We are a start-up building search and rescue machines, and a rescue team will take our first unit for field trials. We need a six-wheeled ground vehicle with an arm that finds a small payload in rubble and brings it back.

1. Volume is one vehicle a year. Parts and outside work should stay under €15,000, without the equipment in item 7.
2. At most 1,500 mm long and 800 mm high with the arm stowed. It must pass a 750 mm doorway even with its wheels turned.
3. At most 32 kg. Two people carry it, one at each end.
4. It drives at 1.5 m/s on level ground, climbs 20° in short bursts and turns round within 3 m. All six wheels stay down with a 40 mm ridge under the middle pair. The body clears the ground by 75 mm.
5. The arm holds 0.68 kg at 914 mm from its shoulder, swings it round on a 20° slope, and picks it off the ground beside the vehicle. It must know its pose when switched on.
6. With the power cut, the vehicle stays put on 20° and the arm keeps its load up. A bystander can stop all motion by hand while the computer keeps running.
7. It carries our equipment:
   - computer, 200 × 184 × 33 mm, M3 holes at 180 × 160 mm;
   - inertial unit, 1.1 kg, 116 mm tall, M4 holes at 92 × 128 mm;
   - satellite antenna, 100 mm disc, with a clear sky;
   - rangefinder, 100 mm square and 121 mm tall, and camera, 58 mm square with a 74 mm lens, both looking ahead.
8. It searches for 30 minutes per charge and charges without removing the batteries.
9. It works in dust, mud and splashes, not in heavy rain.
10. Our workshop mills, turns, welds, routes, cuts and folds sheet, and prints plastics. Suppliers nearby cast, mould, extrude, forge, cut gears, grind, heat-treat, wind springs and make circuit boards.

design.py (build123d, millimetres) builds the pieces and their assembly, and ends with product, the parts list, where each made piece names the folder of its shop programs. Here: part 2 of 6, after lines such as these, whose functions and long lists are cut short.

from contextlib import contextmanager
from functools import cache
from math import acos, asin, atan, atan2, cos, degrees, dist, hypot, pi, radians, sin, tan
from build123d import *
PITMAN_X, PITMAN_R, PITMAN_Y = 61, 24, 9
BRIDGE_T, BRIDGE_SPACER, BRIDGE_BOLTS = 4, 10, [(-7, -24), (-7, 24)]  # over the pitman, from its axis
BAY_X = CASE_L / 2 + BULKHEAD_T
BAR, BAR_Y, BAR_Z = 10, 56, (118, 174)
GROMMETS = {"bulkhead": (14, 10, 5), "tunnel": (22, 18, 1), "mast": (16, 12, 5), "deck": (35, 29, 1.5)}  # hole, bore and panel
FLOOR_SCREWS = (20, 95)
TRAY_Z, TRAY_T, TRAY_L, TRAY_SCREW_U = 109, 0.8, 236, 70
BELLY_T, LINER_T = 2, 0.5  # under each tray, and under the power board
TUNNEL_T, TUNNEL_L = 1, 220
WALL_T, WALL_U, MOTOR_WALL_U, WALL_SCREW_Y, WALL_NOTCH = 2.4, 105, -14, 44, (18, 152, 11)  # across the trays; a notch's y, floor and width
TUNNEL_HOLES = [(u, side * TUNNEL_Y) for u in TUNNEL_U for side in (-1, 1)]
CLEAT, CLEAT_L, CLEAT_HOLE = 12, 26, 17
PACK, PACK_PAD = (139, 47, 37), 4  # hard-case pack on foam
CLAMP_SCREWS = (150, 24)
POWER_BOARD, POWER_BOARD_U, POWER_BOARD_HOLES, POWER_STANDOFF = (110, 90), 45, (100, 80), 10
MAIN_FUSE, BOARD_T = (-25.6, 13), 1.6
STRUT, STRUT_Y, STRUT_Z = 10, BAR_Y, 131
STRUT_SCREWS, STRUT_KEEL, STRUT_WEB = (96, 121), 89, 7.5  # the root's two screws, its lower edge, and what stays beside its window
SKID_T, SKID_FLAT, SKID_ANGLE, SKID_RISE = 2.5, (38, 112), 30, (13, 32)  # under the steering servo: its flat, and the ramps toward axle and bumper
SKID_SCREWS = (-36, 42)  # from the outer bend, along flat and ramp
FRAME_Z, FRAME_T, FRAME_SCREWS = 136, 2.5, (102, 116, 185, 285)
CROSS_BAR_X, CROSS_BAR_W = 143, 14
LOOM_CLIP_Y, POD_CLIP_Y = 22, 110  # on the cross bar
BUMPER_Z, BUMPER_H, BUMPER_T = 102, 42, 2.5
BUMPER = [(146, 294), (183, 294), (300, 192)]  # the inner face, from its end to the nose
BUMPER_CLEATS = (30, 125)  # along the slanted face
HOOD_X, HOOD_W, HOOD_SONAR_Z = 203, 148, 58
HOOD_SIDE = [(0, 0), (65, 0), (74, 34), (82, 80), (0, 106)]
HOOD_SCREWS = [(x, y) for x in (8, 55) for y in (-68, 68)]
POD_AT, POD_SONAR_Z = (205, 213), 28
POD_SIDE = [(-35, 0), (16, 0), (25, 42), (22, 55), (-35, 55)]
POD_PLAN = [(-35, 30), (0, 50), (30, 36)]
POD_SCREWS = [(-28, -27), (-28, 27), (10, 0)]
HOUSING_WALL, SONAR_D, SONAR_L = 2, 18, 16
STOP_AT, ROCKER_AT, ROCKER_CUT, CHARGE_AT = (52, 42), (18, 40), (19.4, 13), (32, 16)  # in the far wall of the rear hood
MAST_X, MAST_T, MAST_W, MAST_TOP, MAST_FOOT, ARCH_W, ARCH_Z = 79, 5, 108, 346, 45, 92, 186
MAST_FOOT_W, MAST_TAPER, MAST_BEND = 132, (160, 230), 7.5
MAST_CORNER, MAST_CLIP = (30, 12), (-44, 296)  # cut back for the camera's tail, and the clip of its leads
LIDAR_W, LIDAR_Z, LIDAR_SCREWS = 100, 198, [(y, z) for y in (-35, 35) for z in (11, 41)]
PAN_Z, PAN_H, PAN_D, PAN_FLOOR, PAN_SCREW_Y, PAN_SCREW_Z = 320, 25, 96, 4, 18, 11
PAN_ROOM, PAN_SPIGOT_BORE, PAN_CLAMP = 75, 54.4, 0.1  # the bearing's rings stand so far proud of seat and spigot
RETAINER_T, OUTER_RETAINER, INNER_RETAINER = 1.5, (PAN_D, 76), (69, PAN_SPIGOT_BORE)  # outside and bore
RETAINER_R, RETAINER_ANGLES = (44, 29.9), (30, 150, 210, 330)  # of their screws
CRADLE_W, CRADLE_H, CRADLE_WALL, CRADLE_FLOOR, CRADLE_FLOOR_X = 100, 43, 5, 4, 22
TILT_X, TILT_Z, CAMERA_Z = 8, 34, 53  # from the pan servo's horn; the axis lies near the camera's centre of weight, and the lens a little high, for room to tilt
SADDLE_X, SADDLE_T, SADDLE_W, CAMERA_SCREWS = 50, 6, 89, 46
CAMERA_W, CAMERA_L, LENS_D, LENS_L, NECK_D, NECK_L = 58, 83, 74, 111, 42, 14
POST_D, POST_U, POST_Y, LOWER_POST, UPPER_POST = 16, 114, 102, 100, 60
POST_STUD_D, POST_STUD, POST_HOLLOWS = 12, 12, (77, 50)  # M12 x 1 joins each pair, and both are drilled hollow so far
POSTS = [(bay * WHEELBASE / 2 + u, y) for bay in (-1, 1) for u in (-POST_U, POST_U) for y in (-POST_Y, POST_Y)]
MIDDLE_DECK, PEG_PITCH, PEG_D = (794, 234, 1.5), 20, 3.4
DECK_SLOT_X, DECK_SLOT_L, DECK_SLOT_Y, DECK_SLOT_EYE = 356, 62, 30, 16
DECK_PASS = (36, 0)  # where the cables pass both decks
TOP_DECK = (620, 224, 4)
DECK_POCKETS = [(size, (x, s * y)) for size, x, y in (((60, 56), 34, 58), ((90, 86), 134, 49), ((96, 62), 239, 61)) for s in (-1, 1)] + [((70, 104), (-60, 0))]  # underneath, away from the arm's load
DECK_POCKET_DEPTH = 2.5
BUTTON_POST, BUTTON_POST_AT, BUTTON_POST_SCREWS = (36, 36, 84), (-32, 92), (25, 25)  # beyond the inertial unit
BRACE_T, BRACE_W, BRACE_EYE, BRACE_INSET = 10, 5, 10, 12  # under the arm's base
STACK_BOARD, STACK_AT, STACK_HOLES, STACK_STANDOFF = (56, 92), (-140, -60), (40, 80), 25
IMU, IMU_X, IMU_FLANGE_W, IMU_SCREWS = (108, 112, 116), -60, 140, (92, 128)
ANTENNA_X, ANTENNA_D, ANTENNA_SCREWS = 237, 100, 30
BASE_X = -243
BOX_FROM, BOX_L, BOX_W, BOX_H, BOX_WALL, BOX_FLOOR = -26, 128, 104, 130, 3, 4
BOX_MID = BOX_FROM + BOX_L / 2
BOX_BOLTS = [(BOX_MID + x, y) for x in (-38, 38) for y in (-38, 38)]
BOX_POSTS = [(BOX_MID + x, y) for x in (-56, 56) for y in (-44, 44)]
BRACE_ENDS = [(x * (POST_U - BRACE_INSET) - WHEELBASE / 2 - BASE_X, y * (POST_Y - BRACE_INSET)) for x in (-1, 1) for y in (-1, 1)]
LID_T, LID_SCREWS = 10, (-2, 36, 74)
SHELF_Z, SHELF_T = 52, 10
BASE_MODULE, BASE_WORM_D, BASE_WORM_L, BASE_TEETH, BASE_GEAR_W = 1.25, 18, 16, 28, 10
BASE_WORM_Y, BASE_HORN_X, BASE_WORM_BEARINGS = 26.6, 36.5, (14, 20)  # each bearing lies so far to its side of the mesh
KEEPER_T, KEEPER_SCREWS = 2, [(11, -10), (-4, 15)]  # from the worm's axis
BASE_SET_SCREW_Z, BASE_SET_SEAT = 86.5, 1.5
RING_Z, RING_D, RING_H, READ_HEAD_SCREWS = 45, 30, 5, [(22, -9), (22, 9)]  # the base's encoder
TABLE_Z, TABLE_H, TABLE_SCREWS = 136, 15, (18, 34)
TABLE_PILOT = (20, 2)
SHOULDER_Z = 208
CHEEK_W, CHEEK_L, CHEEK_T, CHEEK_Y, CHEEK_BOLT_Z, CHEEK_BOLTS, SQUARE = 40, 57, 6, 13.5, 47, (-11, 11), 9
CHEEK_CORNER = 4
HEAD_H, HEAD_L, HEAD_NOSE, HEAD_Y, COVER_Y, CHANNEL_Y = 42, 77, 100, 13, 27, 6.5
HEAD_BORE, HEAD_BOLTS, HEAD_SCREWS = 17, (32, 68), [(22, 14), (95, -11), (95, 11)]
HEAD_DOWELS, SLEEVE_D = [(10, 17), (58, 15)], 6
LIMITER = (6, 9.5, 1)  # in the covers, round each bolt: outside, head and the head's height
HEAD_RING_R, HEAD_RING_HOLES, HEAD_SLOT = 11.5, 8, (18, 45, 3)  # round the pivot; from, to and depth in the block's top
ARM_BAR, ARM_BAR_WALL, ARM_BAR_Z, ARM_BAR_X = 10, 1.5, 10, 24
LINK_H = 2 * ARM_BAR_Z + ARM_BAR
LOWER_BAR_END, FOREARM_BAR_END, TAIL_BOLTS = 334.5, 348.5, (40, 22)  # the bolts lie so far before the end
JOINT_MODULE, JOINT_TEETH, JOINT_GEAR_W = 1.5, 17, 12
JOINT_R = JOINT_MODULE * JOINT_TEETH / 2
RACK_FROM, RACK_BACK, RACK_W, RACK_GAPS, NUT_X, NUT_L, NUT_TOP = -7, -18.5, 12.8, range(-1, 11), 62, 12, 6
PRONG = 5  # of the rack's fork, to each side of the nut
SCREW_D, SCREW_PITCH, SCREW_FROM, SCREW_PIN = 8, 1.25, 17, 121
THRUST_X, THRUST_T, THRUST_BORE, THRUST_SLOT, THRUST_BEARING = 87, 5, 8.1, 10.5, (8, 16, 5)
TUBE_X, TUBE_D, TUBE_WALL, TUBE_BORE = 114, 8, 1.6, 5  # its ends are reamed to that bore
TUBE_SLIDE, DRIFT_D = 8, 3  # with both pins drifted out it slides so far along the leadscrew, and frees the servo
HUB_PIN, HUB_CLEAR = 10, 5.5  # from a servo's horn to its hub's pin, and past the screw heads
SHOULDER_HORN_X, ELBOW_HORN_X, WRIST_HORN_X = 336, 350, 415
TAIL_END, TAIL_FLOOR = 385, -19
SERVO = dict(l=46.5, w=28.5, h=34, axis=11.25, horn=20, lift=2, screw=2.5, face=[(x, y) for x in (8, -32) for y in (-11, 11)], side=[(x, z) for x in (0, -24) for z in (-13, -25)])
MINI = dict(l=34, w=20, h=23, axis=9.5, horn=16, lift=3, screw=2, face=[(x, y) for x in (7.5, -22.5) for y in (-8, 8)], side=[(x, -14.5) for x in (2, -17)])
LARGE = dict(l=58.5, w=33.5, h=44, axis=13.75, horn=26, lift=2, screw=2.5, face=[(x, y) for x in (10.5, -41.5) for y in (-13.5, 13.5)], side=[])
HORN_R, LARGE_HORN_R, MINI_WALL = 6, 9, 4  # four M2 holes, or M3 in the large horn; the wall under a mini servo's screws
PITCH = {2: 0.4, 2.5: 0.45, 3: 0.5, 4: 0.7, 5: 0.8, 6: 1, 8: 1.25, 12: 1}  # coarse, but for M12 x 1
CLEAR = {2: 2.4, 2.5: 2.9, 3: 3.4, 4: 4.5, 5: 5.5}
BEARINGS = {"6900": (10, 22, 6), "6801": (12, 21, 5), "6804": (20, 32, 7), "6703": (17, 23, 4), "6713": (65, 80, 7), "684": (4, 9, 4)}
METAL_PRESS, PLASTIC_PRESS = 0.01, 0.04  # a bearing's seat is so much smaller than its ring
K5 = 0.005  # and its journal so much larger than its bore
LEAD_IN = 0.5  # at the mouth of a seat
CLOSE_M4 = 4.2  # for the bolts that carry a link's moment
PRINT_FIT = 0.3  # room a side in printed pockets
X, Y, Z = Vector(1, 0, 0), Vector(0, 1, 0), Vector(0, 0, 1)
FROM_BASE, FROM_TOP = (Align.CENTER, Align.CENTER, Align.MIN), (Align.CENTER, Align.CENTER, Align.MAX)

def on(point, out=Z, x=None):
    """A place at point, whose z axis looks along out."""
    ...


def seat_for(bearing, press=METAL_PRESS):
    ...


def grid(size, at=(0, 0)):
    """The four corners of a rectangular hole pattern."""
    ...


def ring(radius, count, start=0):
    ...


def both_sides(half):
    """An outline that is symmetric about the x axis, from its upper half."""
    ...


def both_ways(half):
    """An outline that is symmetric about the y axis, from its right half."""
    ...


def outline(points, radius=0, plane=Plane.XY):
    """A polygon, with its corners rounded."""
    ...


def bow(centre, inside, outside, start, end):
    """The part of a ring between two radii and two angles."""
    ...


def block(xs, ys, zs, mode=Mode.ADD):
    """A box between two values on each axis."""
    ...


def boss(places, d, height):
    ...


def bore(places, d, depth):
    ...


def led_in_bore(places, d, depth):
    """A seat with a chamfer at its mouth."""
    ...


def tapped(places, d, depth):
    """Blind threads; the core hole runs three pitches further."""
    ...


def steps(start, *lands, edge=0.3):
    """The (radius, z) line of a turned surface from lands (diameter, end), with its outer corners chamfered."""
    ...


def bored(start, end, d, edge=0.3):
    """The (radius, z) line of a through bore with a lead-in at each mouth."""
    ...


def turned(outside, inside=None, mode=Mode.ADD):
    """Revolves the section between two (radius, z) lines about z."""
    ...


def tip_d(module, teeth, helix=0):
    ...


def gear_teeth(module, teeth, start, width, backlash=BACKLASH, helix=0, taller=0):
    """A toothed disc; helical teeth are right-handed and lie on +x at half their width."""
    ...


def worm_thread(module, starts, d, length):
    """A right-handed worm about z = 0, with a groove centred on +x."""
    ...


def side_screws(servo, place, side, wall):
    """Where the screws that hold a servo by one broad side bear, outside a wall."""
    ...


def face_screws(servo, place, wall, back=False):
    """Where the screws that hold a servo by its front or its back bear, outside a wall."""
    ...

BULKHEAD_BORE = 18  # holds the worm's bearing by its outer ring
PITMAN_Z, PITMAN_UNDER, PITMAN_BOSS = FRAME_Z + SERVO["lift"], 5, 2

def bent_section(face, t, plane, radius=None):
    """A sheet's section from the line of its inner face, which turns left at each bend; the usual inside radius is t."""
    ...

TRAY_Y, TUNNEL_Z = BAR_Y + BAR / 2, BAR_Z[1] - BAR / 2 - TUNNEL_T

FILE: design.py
@cache
def make_belly_plate():
    """Bonded under a tray with epoxy, and held by the screws of board or packs too: the vehicle may ground on it with three times its weight.."""
    with BuildPart() as plate:
        with BuildSketch():
            RectangleRounded(TRAY_L, 2 * TRAY_Y, 4)
        extrude(amount=BELLY_T)
        bore([(x, y, BELLY_T) for x, y in grid(POWER_BOARD_HOLES, (POWER_BOARD_U, 0))], CLEAR[3], BELLY_T)
        bore([(x, y, BELLY_T) for x, y in grid(CLAMP_SCREWS)], CLEAR[4], BELLY_T)
    return plate.part


@cache
def make_board_liner():
    """Insulates the tray from the power board's pins.."""
    with BuildPart() as liner:
        with BuildSketch():
            RectangleRounded(POWER_BOARD[0] + 2, POWER_BOARD[1] + 2, 2)
        extrude(amount=LINER_T)
        bore([(x, y, LINER_T) for x, y in grid(POWER_BOARD_HOLES)], 7, LINER_T)
    return liner.part


@cache
def make_tunnel_plate():
    """The floor of the prop shaft's trough."""
    with BuildPart() as plate:
        with BuildSketch():
            RectangleRounded(TUNNEL_L, 2 * TRAY_Y - 0.6, 2)
        extrude(amount=TUNNEL_T)
        bore([(x, y, TUNNEL_T) for u in FLOOR_SCREWS for x, y in grid((2 * u, 2 * BAR_Y))], CLEAR[4], TUNNEL_T)
        bore([(u, y, TUNNEL_T) for u, y in TUNNEL_HOLES], GROMMETS["tunnel"][0], TUNNEL_T)
        bore([(u, s * WALL_SCREW_Y, TUNNEL_T) for u in (-WALL_U, MOTOR_WALL_U, WALL_U) for s in (-1, 1)], 3.9, TUNNEL_T)
    return plate.part


@cache
def make_end_wall():
    """Hangs from the tunnel plate between the lower bars, and closes the tray against mud and scrap. x runs across the vehicle, y up from the ground.."""
    side, floor, notch = TRAY_Y - PRINT_FIT, TRAY_Z + TRAY_T + PRINT_FIT, BAR / 2 + PRINT_FIT
    half = [(side, floor), (side, BAR_Z[0] - notch), (BAR_Y - notch, BAR_Z[0] - notch), (BAR_Y - notch, BAR_Z[0] + notch), (side, BAR_Z[0] + notch), (side, TUNNEL_Z)]
    with BuildPart() as wall:
        extrude(outline(both_ways(half)), WALL_T / 2, both=True)
        boss([on((s * WALL_SCREW_Y, TUNNEL_Z, 0), -Y) for s in (-1, 1)], 7.5, 14)
        bore([on((s * WALL_SCREW_Y, TUNNEL_Z, 0), Y) for s in (-1, 1)], 2.8, 13)
    return wall.part


@cache
def make_lead_wall():
    """The same, with a notch for each pack's lead.."""
    closed, (y, floor, width) = make_end_wall(), WALL_NOTCH
    with BuildPart() as wall:
        add(closed)
        for s in (-1, 1):
            block((s * y - width / 2, s * y + width / 2), (floor, TUNNEL_Z), (-WALL_T, WALL_T), Mode.SUBTRACT)
    return wall.part


@cache
def make_battery_clamp():
    """A bridge over both packs, with a fin between them and a lip to each side.."""
    length, width, height = *PACK[:2], PACK[2] + PACK_PAD
    with BuildPart() as clamp:
        Box(CLAMP_SCREWS[0] + 11, CLAMP_SCREWS[1] + 11, height + 4, align=FROM_BASE)
        block((-15, 15), (-width - 3.6, width + 3.6), (height - 12, height + 4))
        for s in (-1, 1):
            block((-length / 2 - PRINT_FIT, length / 2 + PRINT_FIT), (s * 1, s * (width + 1 + PRINT_FIT)), (0, height), Mode.SUBTRACT)
            block((s * length / 2, s * length), (-6, 6), (0, height - 8), Mode.SUBTRACT)
        bore([on((x, y, 0), -Z) for x, y in grid(CLAMP_SCREWS)], 5, 12)  # for M4 heat-set inserts
    return clamp.part


# Bumpers and sensor housings

BUMPER_FACE = [*[(x, -y) for x, y in BUMPER], *reversed(BUMPER)]


def slant(side):
    """On the bumper's slanted inner face, at its rear end: x looks out of it."""
    (x0, y0), (x1, y1) = BUMPER[1:]
    return Pos(x0, side * y0) * Rot(0, 0, side * degrees(atan2(x1 - x0, y0 - y1)))


BUMPER_CLEAT_PLACES = [slant(side) * Pos(-CLEAT / 2, -side * along, FRAME_Z) for side in (-1, 1) for along in BUMPER_CLEATS]
POD_PLACES = [Pos(POD_AT[0], side * POD_AT[1], FRAME_Z + FRAME_T) * Location((0, 0, 0), slant(side).orientation) for side in (-1, 1)]
HOOD_PLACE = Pos(HOOD_X, 0, FRAME_Z + FRAME_T)
HOUSING_SCREWS = [place * on((x, y, -FRAME_T), -Z) for place, screws in [(HOOD_PLACE, HOOD_SCREWS), *[(pod, POD_SCREWS) for pod in POD_PLACES]] for x, y in screws]
STEERING_SERVO = Pos(PITMAN_X, 0, PITMAN_Z) * Rot(0, 0, 180)


SKID_RUN = 1 / tan(radians(SKID_ANGLE))
SKID_FACE = [(SKID_FLAT[0] - SKID_RISE[0] * SKID_RUN, STRUT_KEEL + SKID_RISE[0]), *[(x, STRUT_KEEL) for x in SKID_FLAT], (SKID_FLAT[1] + SKID_RISE[1] * SKID_RUN, STRUT_KEEL + SKID_RISE[1])]
SKID_SCREW_PLACES = [Pos(SKID_FLAT[1], 0, STRUT_KEEL) * Rot(0, -SKID_ANGLE * (along > 0), 0) * on((along, 0, 0), -Z) for along in SKID_SCREWS]  # on a strut's lower edge
LOOM_CLIPS = {s: on((CROSS_BAR_X + CROSS_BAR_W / 2, s * LOOM_CLIP_Y, FRAME_Z + FRAME_T), Z, s * Y) for s in (-1, 1)}
POD_CLIPS = {s: Pos(CROSS_BAR_X + CROSS_BAR_W / 2, s * POD_CLIP_Y, FRAME_Z + FRAME_T) for s in (-1, 1)}


@cache
def make_strut():
    """Deep at the bulkhead, where it dips under the tie rod; its lower edge backs the skid plate. x runs from the axle, y up from the ground."""
    nose, under, dip, heel, floor = BUMPER[2][0], FRAME_Z - STRUT, FRAME_Z - 8, SKID_FLAT[1], STRUT_KEEL + STRUT_WEB
    with BuildPart() as strut:
        with BuildSketch() as side:
            add(outline([(BAY_X, STRUT_KEEL), (heel, STRUT_KEEL), (heel + (under - STRUT_KEEL) * SKID_RUN, under), (nose, under), (nose, FRAME_Z), (MAST_X + 7, FRAME_Z), (MAST_X - 3, dip), (BAY_X, dip)]))
            fillet([v for v in side.vertices() if BAY_X < v.X < nose], 6)
            add(outline([(BAY_X + 20, floor), (heel - 2, floor), (heel - 2 + 14 * SKID_RUN, floor + 14), (heel + 18, dip - STRUT_WEB), (BAY_X + 20, dip - STRUT_WEB)], 3), mode=Mode.SUBTRACT)
        extrude(amount=STRUT / 2, both=True)
        tapped([on((BAY_X, z, 0), -X) for z in STRUT_SCREWS], 5, 13)
        tapped([on((nose, STRUT_Z, 0), X)], 5, 9)
        tapped([on((x, FRAME_Z, 0), Y) for x in FRAME_SCREWS[:2]], 4, 11)
        tapped([Rot(-90, 0, 0) * place for place in SKID_SCREW_PLACES], 4, 9)
        bore([on((x, FRAME_Z, 0), Y) for x in FRAME_SCREWS[2:]], 4, 2 * STRUT)
    return strut.part


@cache
def make_skid_plate():
    """Under both struts: its ramps lift the vehicle over what would strike the steering servo, either way. It lies in the station's coordinates."""
    wide, ramp = STRUT_Y + STRUT / 2, dist(*SKID_FACE[:2])
    inner_ramp = Pos(SKID_FLAT[0], 0, STRUT_KEEL) * Rot(0, SKID_ANGLE, 0)
    with BuildPart() as skid:
        extrude(bent_section(SKID_FACE, SKID_T, Plane.XZ), wide, both=True)
        for s in (-1, 1):  # room for the wishbones
            extrude(inner_ramp * outline([(-ramp, s * 36), (-ramp / 2, s * wide), (-ramp, s * wide)]), 2 * SKID_T, both=True, mode=Mode.SUBTRACT)
        bore([Pos(0, s * STRUT_Y) * place * Pos(0, 0, SKID_T) for place in SKID_SCREW_PLACES for s in (-1, 1)], CLEAR[4], SKID_T)
    return skid.part


@cache
def make_bumper_frame():
    """A braced plate that carries the steering servo, the housings and the bumper; it lies in the station's coordinates."""
    rail_in, rail_out, bar_in, bar_out = STRUT_Y - STRUT / 2, STRUT_Y + STRUT / 2, CROSS_BAR_X, CROSS_BAR_X + CROSS_BAR_W
    (_, wide), (corner, _), (nose, narrow) = BUMPER
    edge = [(BAY_X + 2, 30), (MAST_X - 7, 30), (MAST_X + 7, 42), (MAST_X + 7, rail_out + 4), (bar_in, 140), (bar_in, wide - 1), (corner - 0.5, wide - 1), (nose - 1, narrow - 0.5)]
    side_windows = [[(101, rail_out + 7), (bar_in - 10, rail_out + 7), (bar_in - 10, 110)], [(bar_out, rail_out + 2), (HOOD_X, rail_out + 2), (HOOD_X, 124), (bar_out, 138)],
                    [(HOOD_X + 14, HOOD_W / 2 + 1), (nose - 11, HOOD_W / 2 + 1), (nose - 11, 179), (260, 184), (HOOD_X + 14, 140)],
                    [(bar_out, 150), (HOOD_X, 136), (HOOD_X, 158), (bar_out, 198)], [(bar_out, 222), (192, 256), (176, wide - 12), (bar_out, wide - 12)], [(180, 206), (202, 186), (208, 208), (194, 222)], [(220, 160), (256, 198), (238, 216), (222, 190)]]
    with BuildPart() as frame:
        with BuildSketch(Plane.XY.offset(FRAME_Z)):
            add(outline(both_sides(edge), 2))
            for window in side_windows:
                add(outline(window, 3), mode=Mode.SUBTRACT)
                add(outline([(x, -y) for x, y in window], 3), mode=Mode.SUBTRACT)
            for start, end in ((PITMAN_X + LARGE["l"] - 6, bar_in), (bar_out, HOOD_X), (HOOD_X + 14, HOOD_X + 58), (HOOD_X + 69, nose - 11)):
                add(outline(both_sides([(start, rail_in), (end, rail_in)]), 3), mode=Mode.SUBTRACT)
        extrude(amount=FRAME_T, dir=Z)
        top = FRAME_Z + FRAME_T
        bore([(x, s * STRUT_Y, top) for x in FRAME_SCREWS for s in (-1, 1)] + [place * Pos(0, 0, FRAME_T) for place in BUMPER_CLEAT_PLACES], CLEAR[4], FRAME_T)
        bore([*LOOM_CLIPS.values(), *POD_CLIPS.values()], CLEAR[4], FRAME_T)
        bore([(PITMAN_X, 0, top)], LARGE["horn"] + 1, FRAME_T)
        block((BAY_X, PITMAN_X), (-8, 8), (FRAME_Z, top), Mode.SUBTRACT)
        bore(face_screws(LARGE, STEERING_SERVO, FRAME_T), CLEAR[2.5], FRAME_T)
        bore([(PITMAN_X + x, y, top) for x, y in BRIDGE_BOLTS], CLEAR[5], FRAME_T)
        bore(HOUSING_SCREWS, 4, FRAME_T)
    return frame.part


@cache
def make_bumper():
    with BuildPart() as bumper:
        extrude(bent_section(BUMPER_FACE, BUMPER_T, Plane.XY.offset(BUMPER_Z)), BUMPER_H, dir=Z)
        bore([place * on((CLEAT / 2 + BUMPER_T, 0, -CLEAT_HOLE), X) for place in BUMPER_CLEAT_PLACES], CLEAR[5], BUMPER_T)
        bore([on((BUMPER[2][0] + BUMPER_T, s * STRUT_Y, STRUT_Z), X) for s in (-1, 1)], CLEAR[5], BUMPER_T)
    return bumper.part


HOOD_SONAR, POD_SONAR = on((61, 0, HOOD_SONAR_Z), X), on((4, 0, POD_SONAR_Z), X)  # where each ranger's board lies
ROCKER_PLACE = on((ROCKER_AT[0], HOOD_W / 2, ROCKER_AT[1]), Y, Z)


def housing(skin, screws, sonar):
    """Hollows a faceted skin, open behind and below, and adds screw bosses and the sleeve for a ranger."""
    with BuildPart() as shell:
        add(skin)
        offset(amount=-HOUSING_WALL, openings=[shell.faces().sort_by(Axis.X)[0], shell.faces().sort_by(Axis.Z)[0]], kind=Kind.INTERSECTION)
        boss([(x, y, 0) for x, y in screws], 10, 14)
        boss([sonar], SONAR_D + 6, 30)
        add(skin, mode=Mode.INTERSECT)
        bore([sonar * Pos(0, 0, 30)], SONAR_D + PRINT_FIT, 30)
        bore([on((x, y, 0), -Z) for x, y in screws], 2.8, 12)
    return shell.part


@cache
def make_front_hood():
    with BuildPart() as skin:
        extrude(outline(HOOD_SIDE, plane=Plane.XZ), HOOD_W / 2, both=True)
        facets = [(-HOOD_W / 2, -1), (HOOD_W / 2, -1), (HOOD_W / 2, 62), (HOOD_W / 2 - 10, 110), (10 - HOOD_W / 2, 110), (-HOOD_W / 2, 62)]
        extrude(outline(facets, plane=Plane.YZ), 100, both=True, mode=Mode.INTERSECT)
    return housing(skin.part, HOOD_SCREWS, HOOD_SONAR)


@cache
def make_rear_hood():
    shell = make_front_hood()
    with BuildPart() as hood:
        add(shell)
        bore([on((x, HOOD_W / 2, z), Y) for x, z in (STOP_AT, CHARGE_AT)], 16.3, HOUSING_WALL)  # 16 mm panel holes
        with Locations(ROCKER_PLACE):
            Box(*ROCKER_CUT, HOUSING_WALL, align=FROM_TOP, mode=Mode.SUBTRACT)  # cut-out of a 21 x 15 rocker switch
    return hood.part


@cache
def make_corner_pod():
    with BuildPart() as skin:
        extrude(outline(POD_SIDE, plane=Plane.XZ), 60, both=True)
        extrude(outline(both_sides(POD_PLAN)), 60, both=True, mode=Mode.INTERSECT)
    return housing(skin.part, POD_SCREWS, POD_SONAR)


# Turret

MAST_FACE = [(MAST_X + MAST_T, MAST_TOP), (MAST_X + MAST_T, FRAME_Z + FRAME_T + MAST_T), (MAST_X + MAST_FOOT, FRAME_Z + FRAME_T + MAST_T)]
PAN_HORN_Z = PAN_FLOOR + MINI["h"] + MINI["lift"]
PAN_SERVO = Pos(0, 0, PAN_HORN_Z) * Rot(0, 0, 180)  # in the pan housing
TILT_SERVO = on((TILT_X, SADDLE_W / 2, TILT_Z), -Y, -X)  # in the cradle
PAN_BEARING = BEARINGS["6713"]
PAN_RING_Z = PAN_H + PAN_CLAMP - PAN_BEARING[2]  # the bearing's underside
PAN_SPIGOT_D, PAN_SPIGOT_Z, PAN_REST = PAN_BEARING[0] + PLASTIC_PRESS, PAN_RING_Z + PAN_CLAMP - PAN_HORN_Z, PAN_H + PAN_CLAMP - PAN_HORN_Z  # in the cradle
OUTER_SCREWS, INNER_SCREWS = ([ring(r, 1, angle)[0] for angle in RETAINER_ANGLES] for r in RETAINER_R)
MAST_CLIP_PLACE = on((MAST_X, *MAST_CLIP), -X, -Y)


@cache
def make_mast():
    """Arches over the steering; it lies in the station's coordinates."""
    with BuildPart() as mast:
        extrude(bent_section(MAST_FACE, MAST_T, Plane.XZ, MAST_BEND), MAST_FOOT_W / 2, both=True)
        edge = [(MAST_FOOT_W / 2, 0), (MAST_FOOT_W / 2, MAST_TAPER[0]), (MAST_W / 2, MAST_TAPER[1]), (MAST_W / 2, MAST_TOP - MAST_CORNER[1]), (MAST_W / 2 - MAST_CORNER[0], MAST_TOP)]
        extrude(outline(both_ways(edge), plane=Plane.YZ), 200, dir=X, mode=Mode.INTERSECT)
        extrude(outline(both_ways([(ARCH_W / 2, 0), (ARCH_W / 2, ARCH_Z)]), 12, Plane.YZ), 200, dir=X, mode=Mode.SUBTRACT)
        for half, low, high in ((26, 10, 46), (30, 58, 114)):
            extrude(outline(both_ways([(half, LIDAR_Z + low), (half, LIDAR_Z + high)]), 10, Plane.YZ), 200, dir=X, mode=Mode.SUBTRACT)
        bore([(x, s * STRUT_Y, MAST_FACE[2][1]) for x in FRAME_SCREWS[:2] for s in (-1, 1)], CLEAR[4], MAST_T)
        bore([on((MAST_X, y, LIDAR_Z + z), -X) for y, z in LIDAR_SCREWS] + [MAST_CLIP_PLACE], CLEAR[4], MAST_T)
        bore([on((MAST_X, s * PAN_SCREW_Y, PAN_Z + PAN_SCREW_Z), -X) for s in (-1, 1)], CLEAR[4], MAST_T)
        bore([on((MAST_X, 0, PAN_Z + PAN_SCREW_Z), -X)], GROMMETS["mast"][0], MAST_T)  # the servo bus
    return mast.part


@cache
def make_pan_housing():
    """The dark drum over the rangefinder; its flat, at +x, lies on the mast."""
    flat, relief, servo_screws = LIDAR_W / 2, GROMMETS["mast"][0] / 2 + 2.5, face_screws(MINI, PAN_SERVO, PAN_FLOOR, back=True)
    with BuildPart() as drum:
        boss([(0, 0, 0)], PAN_D, PAN_H)
        block((0, flat), (-26, 26), (0, PAN_H))
        led_in_bore([(0, 0, PAN_H)], seat_for("6713", PLASTIC_PRESS), PAN_H - PAN_RING_Z)
        bore([(0, 0, PAN_H)], PAN_ROOM, PAN_H - PAN_FLOOR)
        extrude(Pos(0, 0, PAN_FLOOR) * bow((0, 0), PAN_ROOM / 2 - 1, PAN_D / 2 - 3, 45, 315), PAN_RING_Z - PAN_FLOOR - 3, dir=Z, mode=Mode.SUBTRACT)
        block((30, flat), (-6, 6), (PAN_SCREW_Z - 4, PAN_SCREW_Z + 4), Mode.SUBTRACT)  # the servo bus
        block((flat - 2.5, flat), (-relief, relief), (0, PAN_SCREW_Z + relief), Mode.SUBTRACT)
        bore(servo_screws, CLEAR[2], PAN_FLOOR)
        bore(servo_screws, 4.4, 2)
        bore([(x, y, PAN_H) for x, y in OUTER_SCREWS], 1.8, 7)
        bore([on((flat, s * PAN_SCREW_Y, PAN_SCREW_Z), X) for s in (-1, 1)], 2.8, 14)
    return drum.part


def retainer(outside, inside, screws):
    with BuildPart() as plate:
        boss([(0, 0, 0)], outside, RETAINER_T)
        bore([(0, 0, RETAINER_T)], inside, RETAINER_T)
        bore([(x, y, RETAINER_T) for x, y in screws], CLEAR[2], RETAINER_T)
    return plate.part


@cache
def make_outer_retainer():
    """Clamps the pan bearing's outer ring on its shoulder in the drum, warm or cold.."""
    return retainer(*OUTER_RETAINER, OUTER_SCREWS)


@cache
def make_inner_retainer():
    """Clamps its inner ring against the cradle, so the servo's horn holds nothing down.."""
    return retainer(*INNER_RETAINER, INNER_SCREWS)


@cache
def make_cradle():
    """Its spigot stands in the drum's bearing, and the pan servo only turns it; the tilt servo lies on a shelf outside the far wall."""
    half, shelf, r, shoulder, inside = CRADLE_W / 2, TILT_Z - SERVO["w"] / 2, PAN_SPIGOT_D / 2, INNER_RETAINER[0] / 2, PAN_SPIGOT_BORE / 2
    start, end = TILT_X - 8, TILT_X + SERVO["l"] - SERVO["axis"]
    with BuildPart() as cradle:
        block((-57, 54), (-half, CRADLE_WALL - half), (0, CRADLE_H))
        fillet(cradle.edges().filter_by(Axis.Y).group_by(Axis.X)[0], 3)
        block((-CRADLE_FLOOR_X, CRADLE_FLOOR_X), (-half, half), (0, CRADLE_FLOOR))
        extrude(outline([(-CRADLE_FLOOR_X, 0), (CRADLE_FLOOR_X, 0), (end, shelf - MINI_WALL), (end, shelf), (start, shelf), (-CRADLE_FLOOR_X, CRADLE_FLOOR)], plane=Plane.XZ.offset(-half)), CRADLE_WALL, dir=-Y)
        block((start, end), (half, half + 26), (shelf - MINI_WALL, shelf))
        turned([(r - LEAD_IN, PAN_SPIGOT_Z), (r, PAN_SPIGOT_Z + LEAD_IN), (r, PAN_REST), (shoulder, PAN_REST), (shoulder, 0), (shoulder - 3, 1.5)], [(inside, PAN_SPIGOT_Z), (inside, 0), (0, 0), (0, 1.5)])
        bore([on((x, y, PAN_SPIGOT_Z), -Z) for x, y in INNER_SCREWS], 1.8, 7)
        bore([on((TILT_X, -half, TILT_Z), -Y)], 5.3, CRADLE_WALL)
        bore([(x, y, CRADLE_FLOOR) for x, y in ring(HORN_R, 4)], CLEAR[2], CRADLE_FLOOR)
        bore([(x, y, CRADLE_FLOOR) for x, y in ring(HORN_R, 4)], 4.4, 2)
        bore(side_screws(SERVO, TILT_SERVO, 1, MINI_WALL), CLEAR[2.5], MINI_WALL)
    return cradle.part

@cache
def make_camera_saddle():
    """The camera's front plate, with an ear to each side of the lens; it lies in the cradle's coordinates."""
    half, back, low, high = SADDLE_W / 2, SADDLE_X + SADDLE_T, TILT_Z - 2, TILT_Z + 16
    with BuildPart() as saddle:
        block((SADDLE_X, back), (-CAMERA_W / 2, CAMERA_W / 2), (CAMERA_Z - CAMERA_W / 2, CAMERA_Z + CAMERA_W / 2))
        block((SADDLE_X, back), (0.5 - half, half), (low, high))
        for y, inward, t, d, height in ((half, -Y, 4, 18, 4), (0.5 - half, Y, 5, 11, 8)):
            extrude(outline([(TILT_X, TILT_Z - d / 2 + 1), (SADDLE_X, low), (SADDLE_X, high), (TILT_X, TILT_Z + d / 2 - 1)], plane=Plane.XZ.offset(-y)), t, dir=inward)
            boss([on((TILT_X, y, TILT_Z), inward)], d, height)
        bore([on((back, 0, CAMERA_Z), X)], NECK_D + 1, SADDLE_T)
        bore([on((back, y, z), X) for y, z in grid((CAMERA_SCREWS, CAMERA_SCREWS), (0, CAMERA_Z))], CLEAR[3], SADDLE_T)
        bore([on((TILT_X, half, TILT_Z + z), Y) for z in (-HORN_R, HORN_R)], CLEAR[2], 4)
        bore([on((TILT_X, 0.5 - half, TILT_Z), -Y)], 5, 8)  # for an M4 heat-set insert
    return saddle.part


# Decks

LOWER_POST_OUTSIDE = steps(0, (POST_D, LOWER_POST), edge=0.5)
DECK_THREAD, POST_STUD_THREAD = 13, (-POST_STUD, -MIDDLE_DECK[2])
POST_BORES = (POST_STUD_D - PITCH[POST_STUD_D], 8)
UPPER_POST_OUTSIDE = steps(-POST_STUD, (POST_STUD_D, 0), (POST_D, UPPER_POST), edge=0.5)


@cache
def make_lower_post():
    with BuildPart() as post:
        turned(LOWER_POST_OUTSIDE)
        tapped([on((0, 0, 0), -Z)], 5, DECK_THREAD)
        bore([(0, 0, LOWER_POST)], POST_STUD_D, DECK_THREAD)
        bore([(0, 0, LOWER_POST)], POST_BORES[0], POST_HOLLOWS[0])
    return post.part


@cache
def make_upper_post():
    """Its stud passes the pegboard into the post below."""
    with BuildPart() as post:
        turned(UPPER_POST_OUTSIDE)
        tapped([(0, 0, UPPER_POST)], 5, DECK_THREAD)
        bore([on((0, 0, -POST_STUD), -Z)], POST_BORES[1], POST_HOLLOWS[1])
    return post.part


def pegs(size, at):
    """The pegboard holes nearest to a unit's corners."""
    return [(round(x / PEG_PITCH) * PEG_PITCH, round(y / PEG_PITCH) * PEG_PITCH) for x, y in grid(size, at)]


@cache
def make_middle_deck():
    length, width, t = MIDDLE_DECK
    holes = [(i * PEG_PITCH, j * PEG_PITCH) for i in range(-15, 16) for j in range(-5, 6)]  # 20 mm grid
    with BuildPart() as deck:
        with BuildSketch():
            RectangleRounded(length, width, 2)
            with GridLocations(2 * DECK_SLOT_X, 2 * DECK_SLOT_Y, 2, 2):
                SlotOverall(DECK_SLOT_L, 10, mode=Mode.SUBTRACT)
            with GridLocations(2 * DECK_SLOT_X + DECK_SLOT_L - 14, 2 * DECK_SLOT_Y, 2, 2):
                Circle(DECK_SLOT_EYE / 2, mode=Mode.SUBTRACT)
            with Locations(DECK_PASS):
                Circle(GROMMETS["deck"][0] / 2, mode=Mode.SUBTRACT)
            with Locations(*POSTS):
                Circle(POST_STUD_D / 2 + PRINT_FIT, mode=Mode.SUBTRACT)
            with Locations(*[hole for hole in holes if dist(hole, DECK_PASS) > 23 and all(dist(hole, post) > POST_D for post in POSTS)]):
                Circle(PEG_D / 2, mode=Mode.SUBTRACT)
        extrude(amount=t)
    return deck.part


@cache
def make_top_deck():
    length, width, t = TOP_DECK
    with BuildPart() as deck:
        with BuildSketch():
            RectangleRounded(length, width, 2)
            with Locations(DECK_PASS):
                RectangleRounded(26, 32, 3.5, mode=Mode.SUBTRACT)
        extrude(amount=-t)
        bore(POSTS, CLEAR[5], t)
        bore([(BASE_X + x, y) for x, y in BOX_BOLTS + BRACE_ENDS] + grid(IMU_SCREWS, (IMU_X, 0)) + [(ANTENNA_X + x, y) for x, y in ring(ANTENNA_SCREWS / 2, 3)], CLEAR[4], t)
        bore([(BASE_X, 0), (ANTENNA_X, 0), BUTTON_POST_AT], 12, t)  # cables
        bore(grid(BUTTON_POST_SCREWS, BUTTON_POST_AT), CLEAR[4], t)
        with BuildSketch(Plane.XY.offset(-t)):
            for size, at in DECK_POCKETS:
                with Locations(at):
                    RectangleRounded(*size, 8)
        extrude(amount=DECK_POCKET_DEPTH, mode=Mode.SUBTRACT)
    return deck.part


@cache
def make_button_post():
    """Lifts the top stop button to the height of the inertial unit, where a palm strikes it from any side. Open toward -y."""
    (length, width, height), screws = BUTTON_POST, grid(BUTTON_POST_SCREWS)
    with BuildPart() as post:
        Box(*BUTTON_POST, align=FROM_BASE)
        fillet(post.edges().filter_by(Axis.Z).group_by(Axis.Y)[-1], 3)
        block((HOUSING_WALL - length / 2, length / 2 - HOUSING_WALL), (-width, width / 2 - HOUSING_WALL), (0, height - HOUSING_WALL), Mode.SUBTRACT)
        boss([(x, y, 0) for x, y in screws], 9, 12)
        bore([on((x, y, 0), -Z) for x, y in screws], 2.8, 11)
        bore([(0, 0, height)], 16.3, HOUSING_WALL)  # 16 mm panel hole
    return post.part


@cache
def make_deck_brace():
    """Leads the arm's moment from its four bolts to the posts, as the laminate is less stiff than carbon."""
    with BuildPart() as brace:
        with BuildSketch():
            for foot, end in zip(BOX_BOLTS, BRACE_ENDS):
                for other in ((BOX_MID, 0), end):
                    SlotCenterPoint((Vector(foot) + Vector(other)) / 2, foot, BRACE_W)
            with Locations(*BOX_BOLTS, *BRACE_ENDS, (BOX_MID, 0)):
                Circle(BRACE_EYE / 2)
        extrude(amount=BRACE_T)
        bore([(x, y, BRACE_T) for x, y in BOX_BOLTS], CLEAR[4], BRACE_T)
        bore([(x, y, BRACE_T) for x, y in BRACE_ENDS], 4, BRACE_T)
    return brace.part


def circuit_board(size, holes):
    with BuildPart() as board:
        with BuildSketch():
            Rectangle(*size)
            with Locations(*grid(holes)):
                Circle(1.6, mode=Mode.SUBTRACT)
        extrude(amount=BOARD_T)
    return board.part


@cache
def make_power_board():
    """Fuses, relays and plugs.."""
    blank = circuit_board(POWER_BOARD, POWER_BOARD_HOLES)
    with BuildPart() as board:
        add(blank)
        bore([(*MAIN_FUSE, BOARD_T)], 2.4, BOARD_T)  # the fuse holder's peg
    return board.part


@cache
def make_controller_board():
    """Microcontroller, servo bus driver and plugs for the sensors."""
    return circuit_board(STACK_BOARD, STACK_HOLES)


# Arm base

BASE_BEARING = BEARINGS["6804"]
SHELF_TOP = SHELF_Z + SHELF_T
BASE_WORM_Z = SHELF_TOP + SERVO["w"] / 2
BASE_SERVO = on((BASE_HORN_X, BASE_WORM_Y, BASE_WORM_Z), -X, Y)  # it lies flat on the shelf
KEEPER = on((BASE_WORM_BEARINGS[1], BASE_WORM_Y, BASE_WORM_Z), X, Y)
LID_SCREW_PLACES = [on((x, s * BOX_W / 2, BOX_H - LID_T / 2), s * Y) for s in (-1, 1) for x in LID_SCREWS]


def box_plan(inset, z):
    with BuildSketch(Plane.XY.offset(z)) as plan:
        with Locations((BOX_MID, 0)):
            RectangleRounded(BOX_L - 2 * inset, BOX_W - 2 * inset, 5 - inset)
    return plan.sketch


@cache
def make_base_box():
    with BuildPart() as box:
        extrude(box_plan(0, 0), BOX_H)
        extrude(box_plan(BOX_WALL, BOX_FLOOR), BOX_H, mode=Mode.SUBTRACT)
        with Locations(*[(x, y, BOX_FLOOR) for x, y in BOX_POSTS]):
            Box(11, 11, SHELF_Z - BOX_FLOOR, align=FROM_BASE)
        bore([(x, y, SHELF_Z) for x, y in BOX_POSTS], 3.9, SHELF_Z)
        bore([on((x, y, 0), -Z) for x, y in BOX_POSTS], 7.5, SHELF_Z - BOX_FLOOR)  # the shelf is screwed on from below
        boss([(x, y, 0) for x, y in BOX_BOLTS], 13, 10)
        bore([(x, y, 10) for x, y in BOX_BOLTS], 5, 10)  # for M4 heat-set inserts
        bore([(0, 0, BOX_FLOOR)], 12, BOX_FLOOR)
        bore(LID_SCREW_PLACES, 3.9, BOX_WALL)
    return box.part


@cache
def make_base_shelf():
    """Carries the lower bearing, the servo, and the worm in a block of its own.."""
    far = BASE_WORM_BEARINGS[1]
    with BuildPart() as shelf:
        block((BOX_FROM + BOX_WALL + PRINT_FIT, far), (BASE_WORM_Y - 15, BASE_WORM_Y + 15), (SHELF_TOP, BASE_WORM_Z + 19))
        bore([on((0, 0, SHELF_TOP), -Z)], tip_d(BASE_MODULE, BASE_TEETH) + 2, BOX_H)
        block((-13, 13), (0, BASE_WORM_Y), (BASE_WORM_Z - 9.5, BASE_WORM_Z + 9.5), Mode.SUBTRACT)
        extrude(box_plan(BOX_WALL + PRINT_FIT, SHELF_Z), SHELF_T)
        led_in_bore([(0, 0, SHELF_TOP)], seat_for("6804", PLASTIC_PRESS), BASE_BEARING[2])
        bore([(0, 0, SHELF_TOP)], 27, SHELF_T)
        led_in_bore([KEEPER], seat_for("6900", PLASTIC_PRESS), 2 * far)
        bore([KEEPER], BULKHEAD_BORE, 3 * far)
        bore([KEEPER * Pos(*spot) for spot in KEEPER_SCREWS], 2.8, 12)
        extrude(outline([(30, -40), (88, -40), (88, -4), (30, -4)], 6, Plane.XY.offset(SHELF_Z)), SHELF_T, dir=Z, mode=Mode.SUBTRACT)  # the servo's lead
        bore([(x, y, SHELF_TOP) for x, y in BOX_POSTS], 2.8, SHELF_T)
        bore([on((x, y, SHELF_Z), -Z) for x, y in READ_HEAD_SCREWS], 1.8, 6)
        bore(side_screws(SERVO, BASE_SERVO, 1, SHELF_T), CLEAR[2.5], SHELF_T)
    return shelf.part


@cache
def make_bearing_keeper():
    """Takes the base worm's thrust by its bearing's outer ring.."""
    with BuildPart() as keeper:
        with BuildSketch():
            add(outline([(-12, 19), (3, 19), (15, 6), (15, -14), (-12, -14)], 3))
            Circle(BULKHEAD_BORE / 2, mode=Mode.SUBTRACT)
        extrude(amount=KEEPER_T, dir=Z)
        bore([(x, y, KEEPER_T) for x, y in KEEPER_SCREWS], 3.9, KEEPER_T)
    return keeper.part


@cache
def make_base_lid():
    """Carries the upper bearing."""
    with BuildPart() as lid:
        extrude(box_plan(BOX_WALL + 0.1, BOX_H - LID_T), LID_T)
        extrude(outline(both_sides([(24, 34), (92, 34)]), 6, Plane.XY.offset(BOX_H - LID_T)), LID_T - BOX_WALL, dir=Z, mode=Mode.SUBTRACT)
        led_in_bore([(0, 0, BOX_H)], seat_for("6804", PLASTIC_PRESS), BASE_BEARING[2])
        bore([(0, 0, BOX_H)], 27, LID_T)
        bore(LID_SCREW_PLACES, 2.8, 15)
    return lid.part


BASE_SHAFT_FROM, BASE_SHAFT_TO = RING_Z - 1, TABLE_Z + TABLE_PILOT[1]
BASE_SHAFT_OUTSIDE = steps(BASE_SHAFT_FROM, (20 + K5, BOX_H), (23.5, BOX_H + 0.5), (46, TABLE_Z), (TABLE_PILOT[0] - 0.03, BASE_SHAFT_TO))
LINER_D = 12
LINER_SEAT = LINER_D + 0.1
BASE_SHAFT_BORE = bored(BASE_SHAFT_FROM, BASE_SHAFT_TO, LINER_SEAT)


def base_set_screws(radius):
    return [on(way * radius + Z * BASE_SET_SCREW_Z, way) for way in (-X, Y)]


@cache
def make_base_shaft():
    """Hollow for the cables.."""
    with BuildPart() as shaft:
        turned(BASE_SHAFT_OUTSIDE, BASE_SHAFT_BORE)
        bore([(x, y, TABLE_Z) for x, y in grid(TABLE_SCREWS)], 3, 6)
        bore(base_set_screws(10), 4.2, BASE_SET_SEAT)
    return shaft.part


BASE_THREAD, BASE_WORM_NECK = (BASE_HORN_X - BASE_WORM_L / 2, BASE_HORN_X + BASE_WORM_L / 2), 13.5
BASE_JOURNALS = [BASE_HORN_X - x for x in reversed(BASE_WORM_BEARINGS)] + [BASE_HORN_X + x for x in BASE_WORM_BEARINGS]
BASE_WORM_OUTSIDE = steps(HUB_CLEAR, (TUBE_D, BASE_JOURNALS[0]), (10 + K5, BASE_JOURNALS[1]), (BASE_WORM_NECK, BASE_THREAD[0]), (BASE_WORM_D + 2 * BASE_MODULE, BASE_THREAD[1]), (BASE_WORM_NECK, BASE_JOURNALS[2]), (10 + K5, BASE_JOURNALS[3]))
WORM_SOCKET = HUB_PIN + 4 - HUB_CLEAR  # for a servo's hub


@cache
def make_base_worm():
    """One start of 4 degrees, greased: it locks itself, so the arm stays put on a slope without current. z runs from the servo's horn.."""
    thread = Pos(0, 0, BASE_HORN_X) * worm_thread(BASE_MODULE, 1, BASE_WORM_D, BASE_WORM_L)
    with BuildPart() as worm:
        turned([p for p in BASE_WORM_OUTSIDE if p[0] < BASE_WORM_D / 2])
        add(thread)
        bore([on((0, 0, HUB_CLEAR), -Z)], TUBE_BORE, WORM_SOCKET)
        bore([on((5, 0, HUB_PIN), X)], 2, 10)
    return worm.part


HUB_FLANGE = 3
HUB_OUTSIDE = steps(0, (16, HUB_FLANGE), (TUBE_BORE - 0.02, HUB_PIN + 3))


@cache
def make_servo_hub():
    """Turns a servo's horn into a pinned shaft.."""
    with BuildPart() as hub:
        turned(HUB_OUTSIDE)
        bore([(x, y, HUB_FLANGE) for x, y in ring(HORN_R, 4)], CLEAR[2], HUB_FLANGE)
        bore([on((3, 0, HUB_PIN), X)], 2, 6)
    return hub.part


@cache
def make_turntable():
    ledge, bolts = TABLE_Z + TABLE_H, SHOULDER_Z - CHEEK_BOLT_Z
    with BuildPart() as table:
        with BuildSketch(Plane.XY.offset(TABLE_Z)):
            RectangleRounded(46, 46, 4)
        extrude(amount=TABLE_H)
        block((-CHEEK_W / 2, CHEEK_W / 2), (-CHEEK_Y, CHEEK_Y), (ledge, bolts + 9))
        bore([on((x, CHEEK_Y, bolts), Y) for x in CHEEK_BOLTS], SLEEVE_D, 2 * CHEEK_Y)
        bore([(x, y, ledge) for x, y in grid(TABLE_SCREWS)], CLEAR[3], TABLE_H)
        bore([(x, y, ledge) for x, y in grid(TABLE_SCREWS)], 6.2, 4)
        bore([(0, 0, bolts + 9)], LINER_D - 1, bolts + 9 - TABLE_Z)  # the cables
        led_in_bore([on((0, 0, TABLE_Z), -Z)], TABLE_PILOT[0], TABLE_H - 3)
    return table.part


# Shoulder and elbow


@cache
def make_cheek():
    """Holds a joint's pinion still by its square."""
    with BuildPart() as cheek:
        with BuildSketch():
            Circle(CHEEK_W / 2)
            add(outline(both_ways([(CHEEK_W / 2 - CHEEK_CORNER, -CHEEK_L), (CHEEK_W / 2, CHEEK_CORNER - CHEEK_L), (CHEEK_W / 2, 0)])))
            Rectangle(SQUARE, SQUARE, mode=Mode.SUBTRACT)
            with Locations(*[(x, -CHEEK_BOLT_Z) for x in CHEEK_BOLTS]):
                Circle(SLEEVE_D / 2, mode=Mode.SUBTRACT)
        extrude(amount=CHEEK_T)
    return cheek.part


SLEEVE_END, BAR_SLEEVE_END = CHEEK_Y + CHEEK_T - 0.1, HEAD_Y + ARM_BAR - ARM_BAR_WALL


def sleeve_outside(end):
    return steps(-end, (SLEEVE_D + 0.02, end), edge=0.3)


def hollow_dowel(end):
    with BuildPart() as sleeve:
        turned(sleeve_outside(end))
        bore([(0, 0, end)], CLOSE_M4, 2 * end)
    return sleeve.part


@cache
def make_cheek_sleeve():
    """A hollow dowel round each cheek bolt: it takes the link's moment in shear, without play.."""
    return hollow_dowel(SLEEVE_END)


@cache
def make_bar_sleeve():
    """The same round each tail bolt. It passes the printed block and the bars' inner walls, and bears on their outer ones, so the bolt clamps only metal.."""
    return hollow_dowel(BAR_SLEEVE_END)


PINION_END, PINION_THREAD = CHEEK_Y + CHEEK_T - 0.2, 10
JOINT_PINION_OUTSIDE = steps(-PINION_END, (12 + K5, -CHANNEL_Y), (14.5, CHANNEL_Y), (12 + K5, PINION_END))


@cache
def make_joint_pinion():
    """The joint's pivot and its fixed gear in one.."""
    teeth = gear_teeth(JOINT_MODULE, JOINT_TEETH, -JOINT_GEAR_W / 2, JOINT_GEAR_W)
    with BuildPart() as pinion:
        turned(JOINT_PINION_OUTSIDE)
        add(teeth)
        for s in (-1, 1):
            with BuildSketch(Plane.XY.offset(s * CHEEK_Y)):
                Circle(8)
                Rectangle(SQUARE - 0.04, SQUARE - 0.04, mode=Mode.SUBTRACT)
            extrude(amount=s * CHEEK_T, mode=Mode.SUBTRACT)
        tapped([on((0, 0, s * PINION_END), s * Z) for s in (-1, 1)], 5, PINION_THREAD)
    return pinion.part


DOWEL_SEATS = (2.98, 3.02)  # pressed into the tapped half, sliding in the plain one
THRUST_ROOM = THRUST_BEARING[1] / 2 + 0.5


def head_outline(nose):
    """Seen from the side, with y up; the nose runs on between the bars."""
    h = HEAD_H / 2
    half = [(-h, 10), (-10, h), (HEAD_L, h)] + ([(HEAD_L, LINK_H / 2), (HEAD_NOSE, LINK_H / 2)] if nose else [])
    return outline(both_sides(half), 2.5)


def head_half(threaded):
    """z = 0 is the split face. The channel guides the rack; one half is tapped for the screws that join both."""
    rack_top, floor, end = JOINT_MODULE - JOINT_R + 0.5, RACK_BACK - 0.05, THRUST_X - 6
    room, (slot_from, slot_to, slot_depth) = THRUST_ROOM, HEAD_SLOT
    with BuildPart() as half:
        extrude(head_outline(True), HEAD_Y, dir=Z)
        with BuildSketch() as channel:
            add(outline([(-30, floor), (end, floor), (end, -CHANNEL_Y), (HEAD_NOSE + 10, -CHANNEL_Y), (HEAD_NOSE + 10, CHANNEL_Y), (end, CHANNEL_Y), (end - 2, NUT_TOP + 0.05), (0, NUT_TOP + 0.05), (0, rack_top), (-30, rack_top)]))
            fillet([v for v in channel.vertices() if v.X == end and v.Y == floor], 2.5)
            Circle(JOINT_R + JOINT_MODULE + 1)
            with Locations(((slot_from + slot_to) / 2, HEAD_H / 2)):
                RectangleRounded(slot_to - slot_from, 2 * slot_depth, 2.5)
        extrude(amount=CHANNEL_Y, mode=Mode.SUBTRACT)
        extrude(outline(both_sides([(end - 3, room), (HEAD_NOSE + 10, room)]), 2.5), room, dir=Z, mode=Mode.SUBTRACT)
        with BuildSketch():
            with Locations((THRUST_X + THRUST_T / 2, 0)):
                SlotOverall(22, THRUST_T + 0.1, rotation=90)
        extrude(amount=THRUST_SLOT, mode=Mode.SUBTRACT)
        led_in_bore([on((0, 0, CHANNEL_Y), -Z)], seat_for("6801"), BEARINGS["6801"][2])
        bore([(x, y, HEAD_Y) for x, y in HEAD_DOWELS], DOWEL_SEATS[not threaded], HEAD_Y)
        bore([(0, 0, HEAD_Y)], HEAD_BORE, HEAD_Y)
        bore([(x, ARM_BAR_Z, HEAD_Y) for x in HEAD_BOLTS], CLOSE_M4, HEAD_Y)
        bore([(x, -ARM_BAR_Z, HEAD_Y) for x in HEAD_BOLTS], 4, HEAD_Y)
        bore([(x, y, HEAD_Y) for x, y in HEAD_SCREWS], 3 if threaded else CLEAR[3], HEAD_Y)
        if not threaded:
            bore([(x, y, HEAD_Y) for x, y in HEAD_SCREWS], 6, 3.5)
    return half.part


@cache
def make_plain_head_half():
    return head_half(False)


@cache
def make_tapped_head_half():
    half = head_half(True)
    with BuildPart() as tapped_half:
        mirror(half, Plane.XY)
    return tapped_half.part


@cache
def make_head_cover():
    """The joint block's side: it seats two bars and covers the cheek. The bolts bear on steel limiters, not on it. z runs from the link's middle."""
    bolts, (outside, head, height) = [(x, s * ARM_BAR_Z) for x in HEAD_BOLTS for s in (-1, 1)], LIMITER
    with BuildPart() as cover:
        extrude(Pos(0, 0, HEAD_Y) * head_outline(False), COVER_Y - HEAD_Y, dir=Z)
        block((-HEAD_H, ARM_BAR_X - 1), (-HEAD_H, HEAD_H), (HEAD_Y, CHEEK_Y + CHEEK_T + 1.5), Mode.SUBTRACT)
        for s in (-1, 1):
            block((ARM_BAR_X - 1, HEAD_L), (s * ARM_BAR_Z - ARM_BAR / 2 - 0.1, s * ARM_BAR_Z + ARM_BAR / 2 + 0.1), (HEAD_Y, HEAD_Y + ARM_BAR), Mode.SUBTRACT)
        bore([(0, 0, COVER_Y)], HEAD_BORE, COVER_Y)
        bore([(x, y, COVER_Y) for x, y in ring(HEAD_RING_R, HEAD_RING_HOLES)], 1.8, COVER_Y)
        bore([(x, y, COVER_Y) for x, y in bolts], outside, COVER_Y)
        bore([on((x, y, HEAD_Y + ARM_BAR), -Z) for x, y in bolts], head + 0.4, height)
    return cover.part


RACK_PITCH, RACK_FORK, RACK_BORE = pi * JOINT_MODULE, (NUT_X - PRONG, NUT_X + NUT_L + PRONG), SCREW_D + 0.5


@cache
def make_rack():
    """Steel, with hardened teeth."""
    tip, root, (near, far), floor = JOINT_MODULE - JOINT_R, -1.25 * JOINT_MODULE - JOINT_R, RACK_FORK, -NUT_TOP - 2.5
    wide = lambda y: RACK_PITCH / 4 + 0.05 + (y + JOINT_R) * tan(radians(20))
    with BuildPart() as rack:
        with BuildSketch() as profile:
            fork = [(far, NUT_TOP), (NUT_X + NUT_L, NUT_TOP), (NUT_X + NUT_L, floor), (NUT_X, floor), (NUT_X, NUT_TOP), (near, NUT_TOP)]
            add(outline([(RACK_FROM, RACK_BACK), (far, RACK_BACK), *fork, (near, tip), (RACK_FROM, tip)]))
            fillet([v for v in profile.vertices() if v.X == near and v.Y == tip or v.Y == floor], 2.5)
            with Locations(*[(k * RACK_PITCH, 0) for k in RACK_GAPS]):
                add(outline([(-wide(root), root), (wide(root), root), (wide(tip), tip), (-wide(tip), tip)]), mode=Mode.SUBTRACT)
        extrude(amount=RACK_W / 2, both=True)
        bore([on((far, 0, 0), X)], RACK_BORE, far - near)
    return rack.part


@cache
def make_rack_nut():
    """Bronze, tapped M8. Screw and teeth run in molybdenum grease.."""
    with BuildPart() as nut:
        Box(2 * NUT_TOP, RACK_W, NUT_L - 0.04)
        bore([(0, 0, NUT_L / 2)], SCREW_D, NUT_L)
    return nut.part


SCREW_COLLAR = THRUST_X - THRUST_BEARING[2]
THRUST_END = THRUST_X + THRUST_T + THRUST_BEARING[2]
SCREW_RELIEF = (4.5, TUBE_X - TUBE_SLIDE, TUBE_X - TUBE_SLIDE + 2)  # diameter, from, to
SCREW_THREADS = [(SCREW_D, SCREW_FROM, NUT_X + NUT_L + 1), (6, THRUST_END + 1, SCREW_RELIEF[1])]
SCREW_OUTSIDE = steps(SCREW_FROM, (SCREW_D, SCREW_COLLAR - 2), (11.5, SCREW_COLLAR), (THRUST_BEARING[0] - 0.02, THRUST_END - 0.5), (6, SCREW_RELIEF[1]), SCREW_RELIEF[::2], (TUBE_BORE - 0.02, SCREW_PIN + 5), edge=0.3)


@cache
def make_leadscrew():
    """M8 for the rack nut, M6 for the nut that closes the thrust bearings."""
    with BuildPart() as screw:
        turned(SCREW_OUTSIDE)
        bore([on((3, 0, SCREW_PIN), X)], 2, 6)
    return screw.part


@cache
def make_thrust_plate():
    with BuildPart() as plate:
        with BuildSketch():
            RectangleRounded(16.6, 2 * THRUST_SLOT - 0.4, 1)
        extrude(amount=THRUST_T)
        bore([(0, 0, THRUST_T)], THRUST_BORE, THRUST_T)
    return plate.part


def drive_tube(horn):
    with BuildPart() as tube:
        boss([(0, 0, TUBE_X)], TUBE_D, horn - HUB_CLEAR - TUBE_X)
        bore([(0, 0, horn)], TUBE_D - 2 * TUBE_WALL, horn)
        bore([on((0, 0, TUBE_X), -Z), (0, 0, horn - HUB_CLEAR)], TUBE_BORE, 14 + TUBE_SLIDE)
        bore([on((5, 0, z), X) for z in (SCREW_PIN, horn - HUB_PIN)], 2, 10)
    return tube.part


@cache
def make_shoulder_tube():
    return drive_tube(SHOULDER_HORN_X)


@cache
def make_elbow_tube():
    return drive_tube(ELBOW_HORN_X)


def arm_bar(end):
    """Its inner wall, at +y, takes the sleeves of the tail bolts."""
    with BuildPart() as bar:
        with BuildSketch(Plane.YZ.offset(ARM_BAR_X)):
            Rectangle(ARM_BAR, ARM_BAR)
            Rectangle(ARM_BAR - 2 * ARM_BAR_WALL, ARM_BAR - 2 * ARM_BAR_WALL, mode=Mode.SUBTRACT)
        extrude(amount=end - ARM_BAR_X)
        bore([on((x, ARM_BAR / 2, 0), Y) for x in (*HEAD_BOLTS, *[end - back for back in TAIL_BOLTS])], CLOSE_M4, ARM_BAR)
        bore([on((end - back, ARM_BAR / 2, 0), Y) for back in TAIL_BOLTS], SLEEVE_D, ARM_BAR_WALL)
    return bar.part


@cache
def make_lower_bar():
    return arm_bar(LOWER_BAR_END)


@cache
def make_forearm_bar():
    return arm_bar(FOREARM_BAR_END)


SHOULDER_SERVO = on((SHOULDER_HORN_X, 0, 0), -X, -Y)  # both lie flat, with their long end on the far side
ELBOW_SERVO = on((ELBOW_HORN_X, 0, 0), -X, Y)
WRIST_SERVO = on((WRIST_HORN_X, 0, 0), X, Y)
SERVO_WALL = -TAIL_FLOOR - SERVO["w"] / 2


def tongue(end, horn, opening):
    """Adds the part of a block that lies between the bars, with a way for the drive tube, a slot, open up or down, for the hub, and a hole to drift its pin out."""
    block((end - TAIL_BOLTS[0] - 7, end + 1), (-HEAD_Y, HEAD_Y), (-LINK_H / 2, LINK_H / 2))
    bore([on((end - back, HEAD_Y, s * ARM_BAR_Z), Y) for back in TAIL_BOLTS for s in (-1, 1)], SLEEVE_D, 2 * HEAD_Y)
    bore([on((horn - HUB_PIN, 0, 0), opening * Z)], DRIFT_D, LINK_H)
    bore([on((horn, 0, 0), X)], TUBE_D + 2, 60)
    for start, stop, half in ((horn - HUB_PIN - 4, horn, 5), (horn - HUB_CLEAR - 0.5, horn - 0.5, 8.8)):
        block((start, stop), (-half, half), (-opening * half, opening * LINK_H), Mode.SUBTRACT)
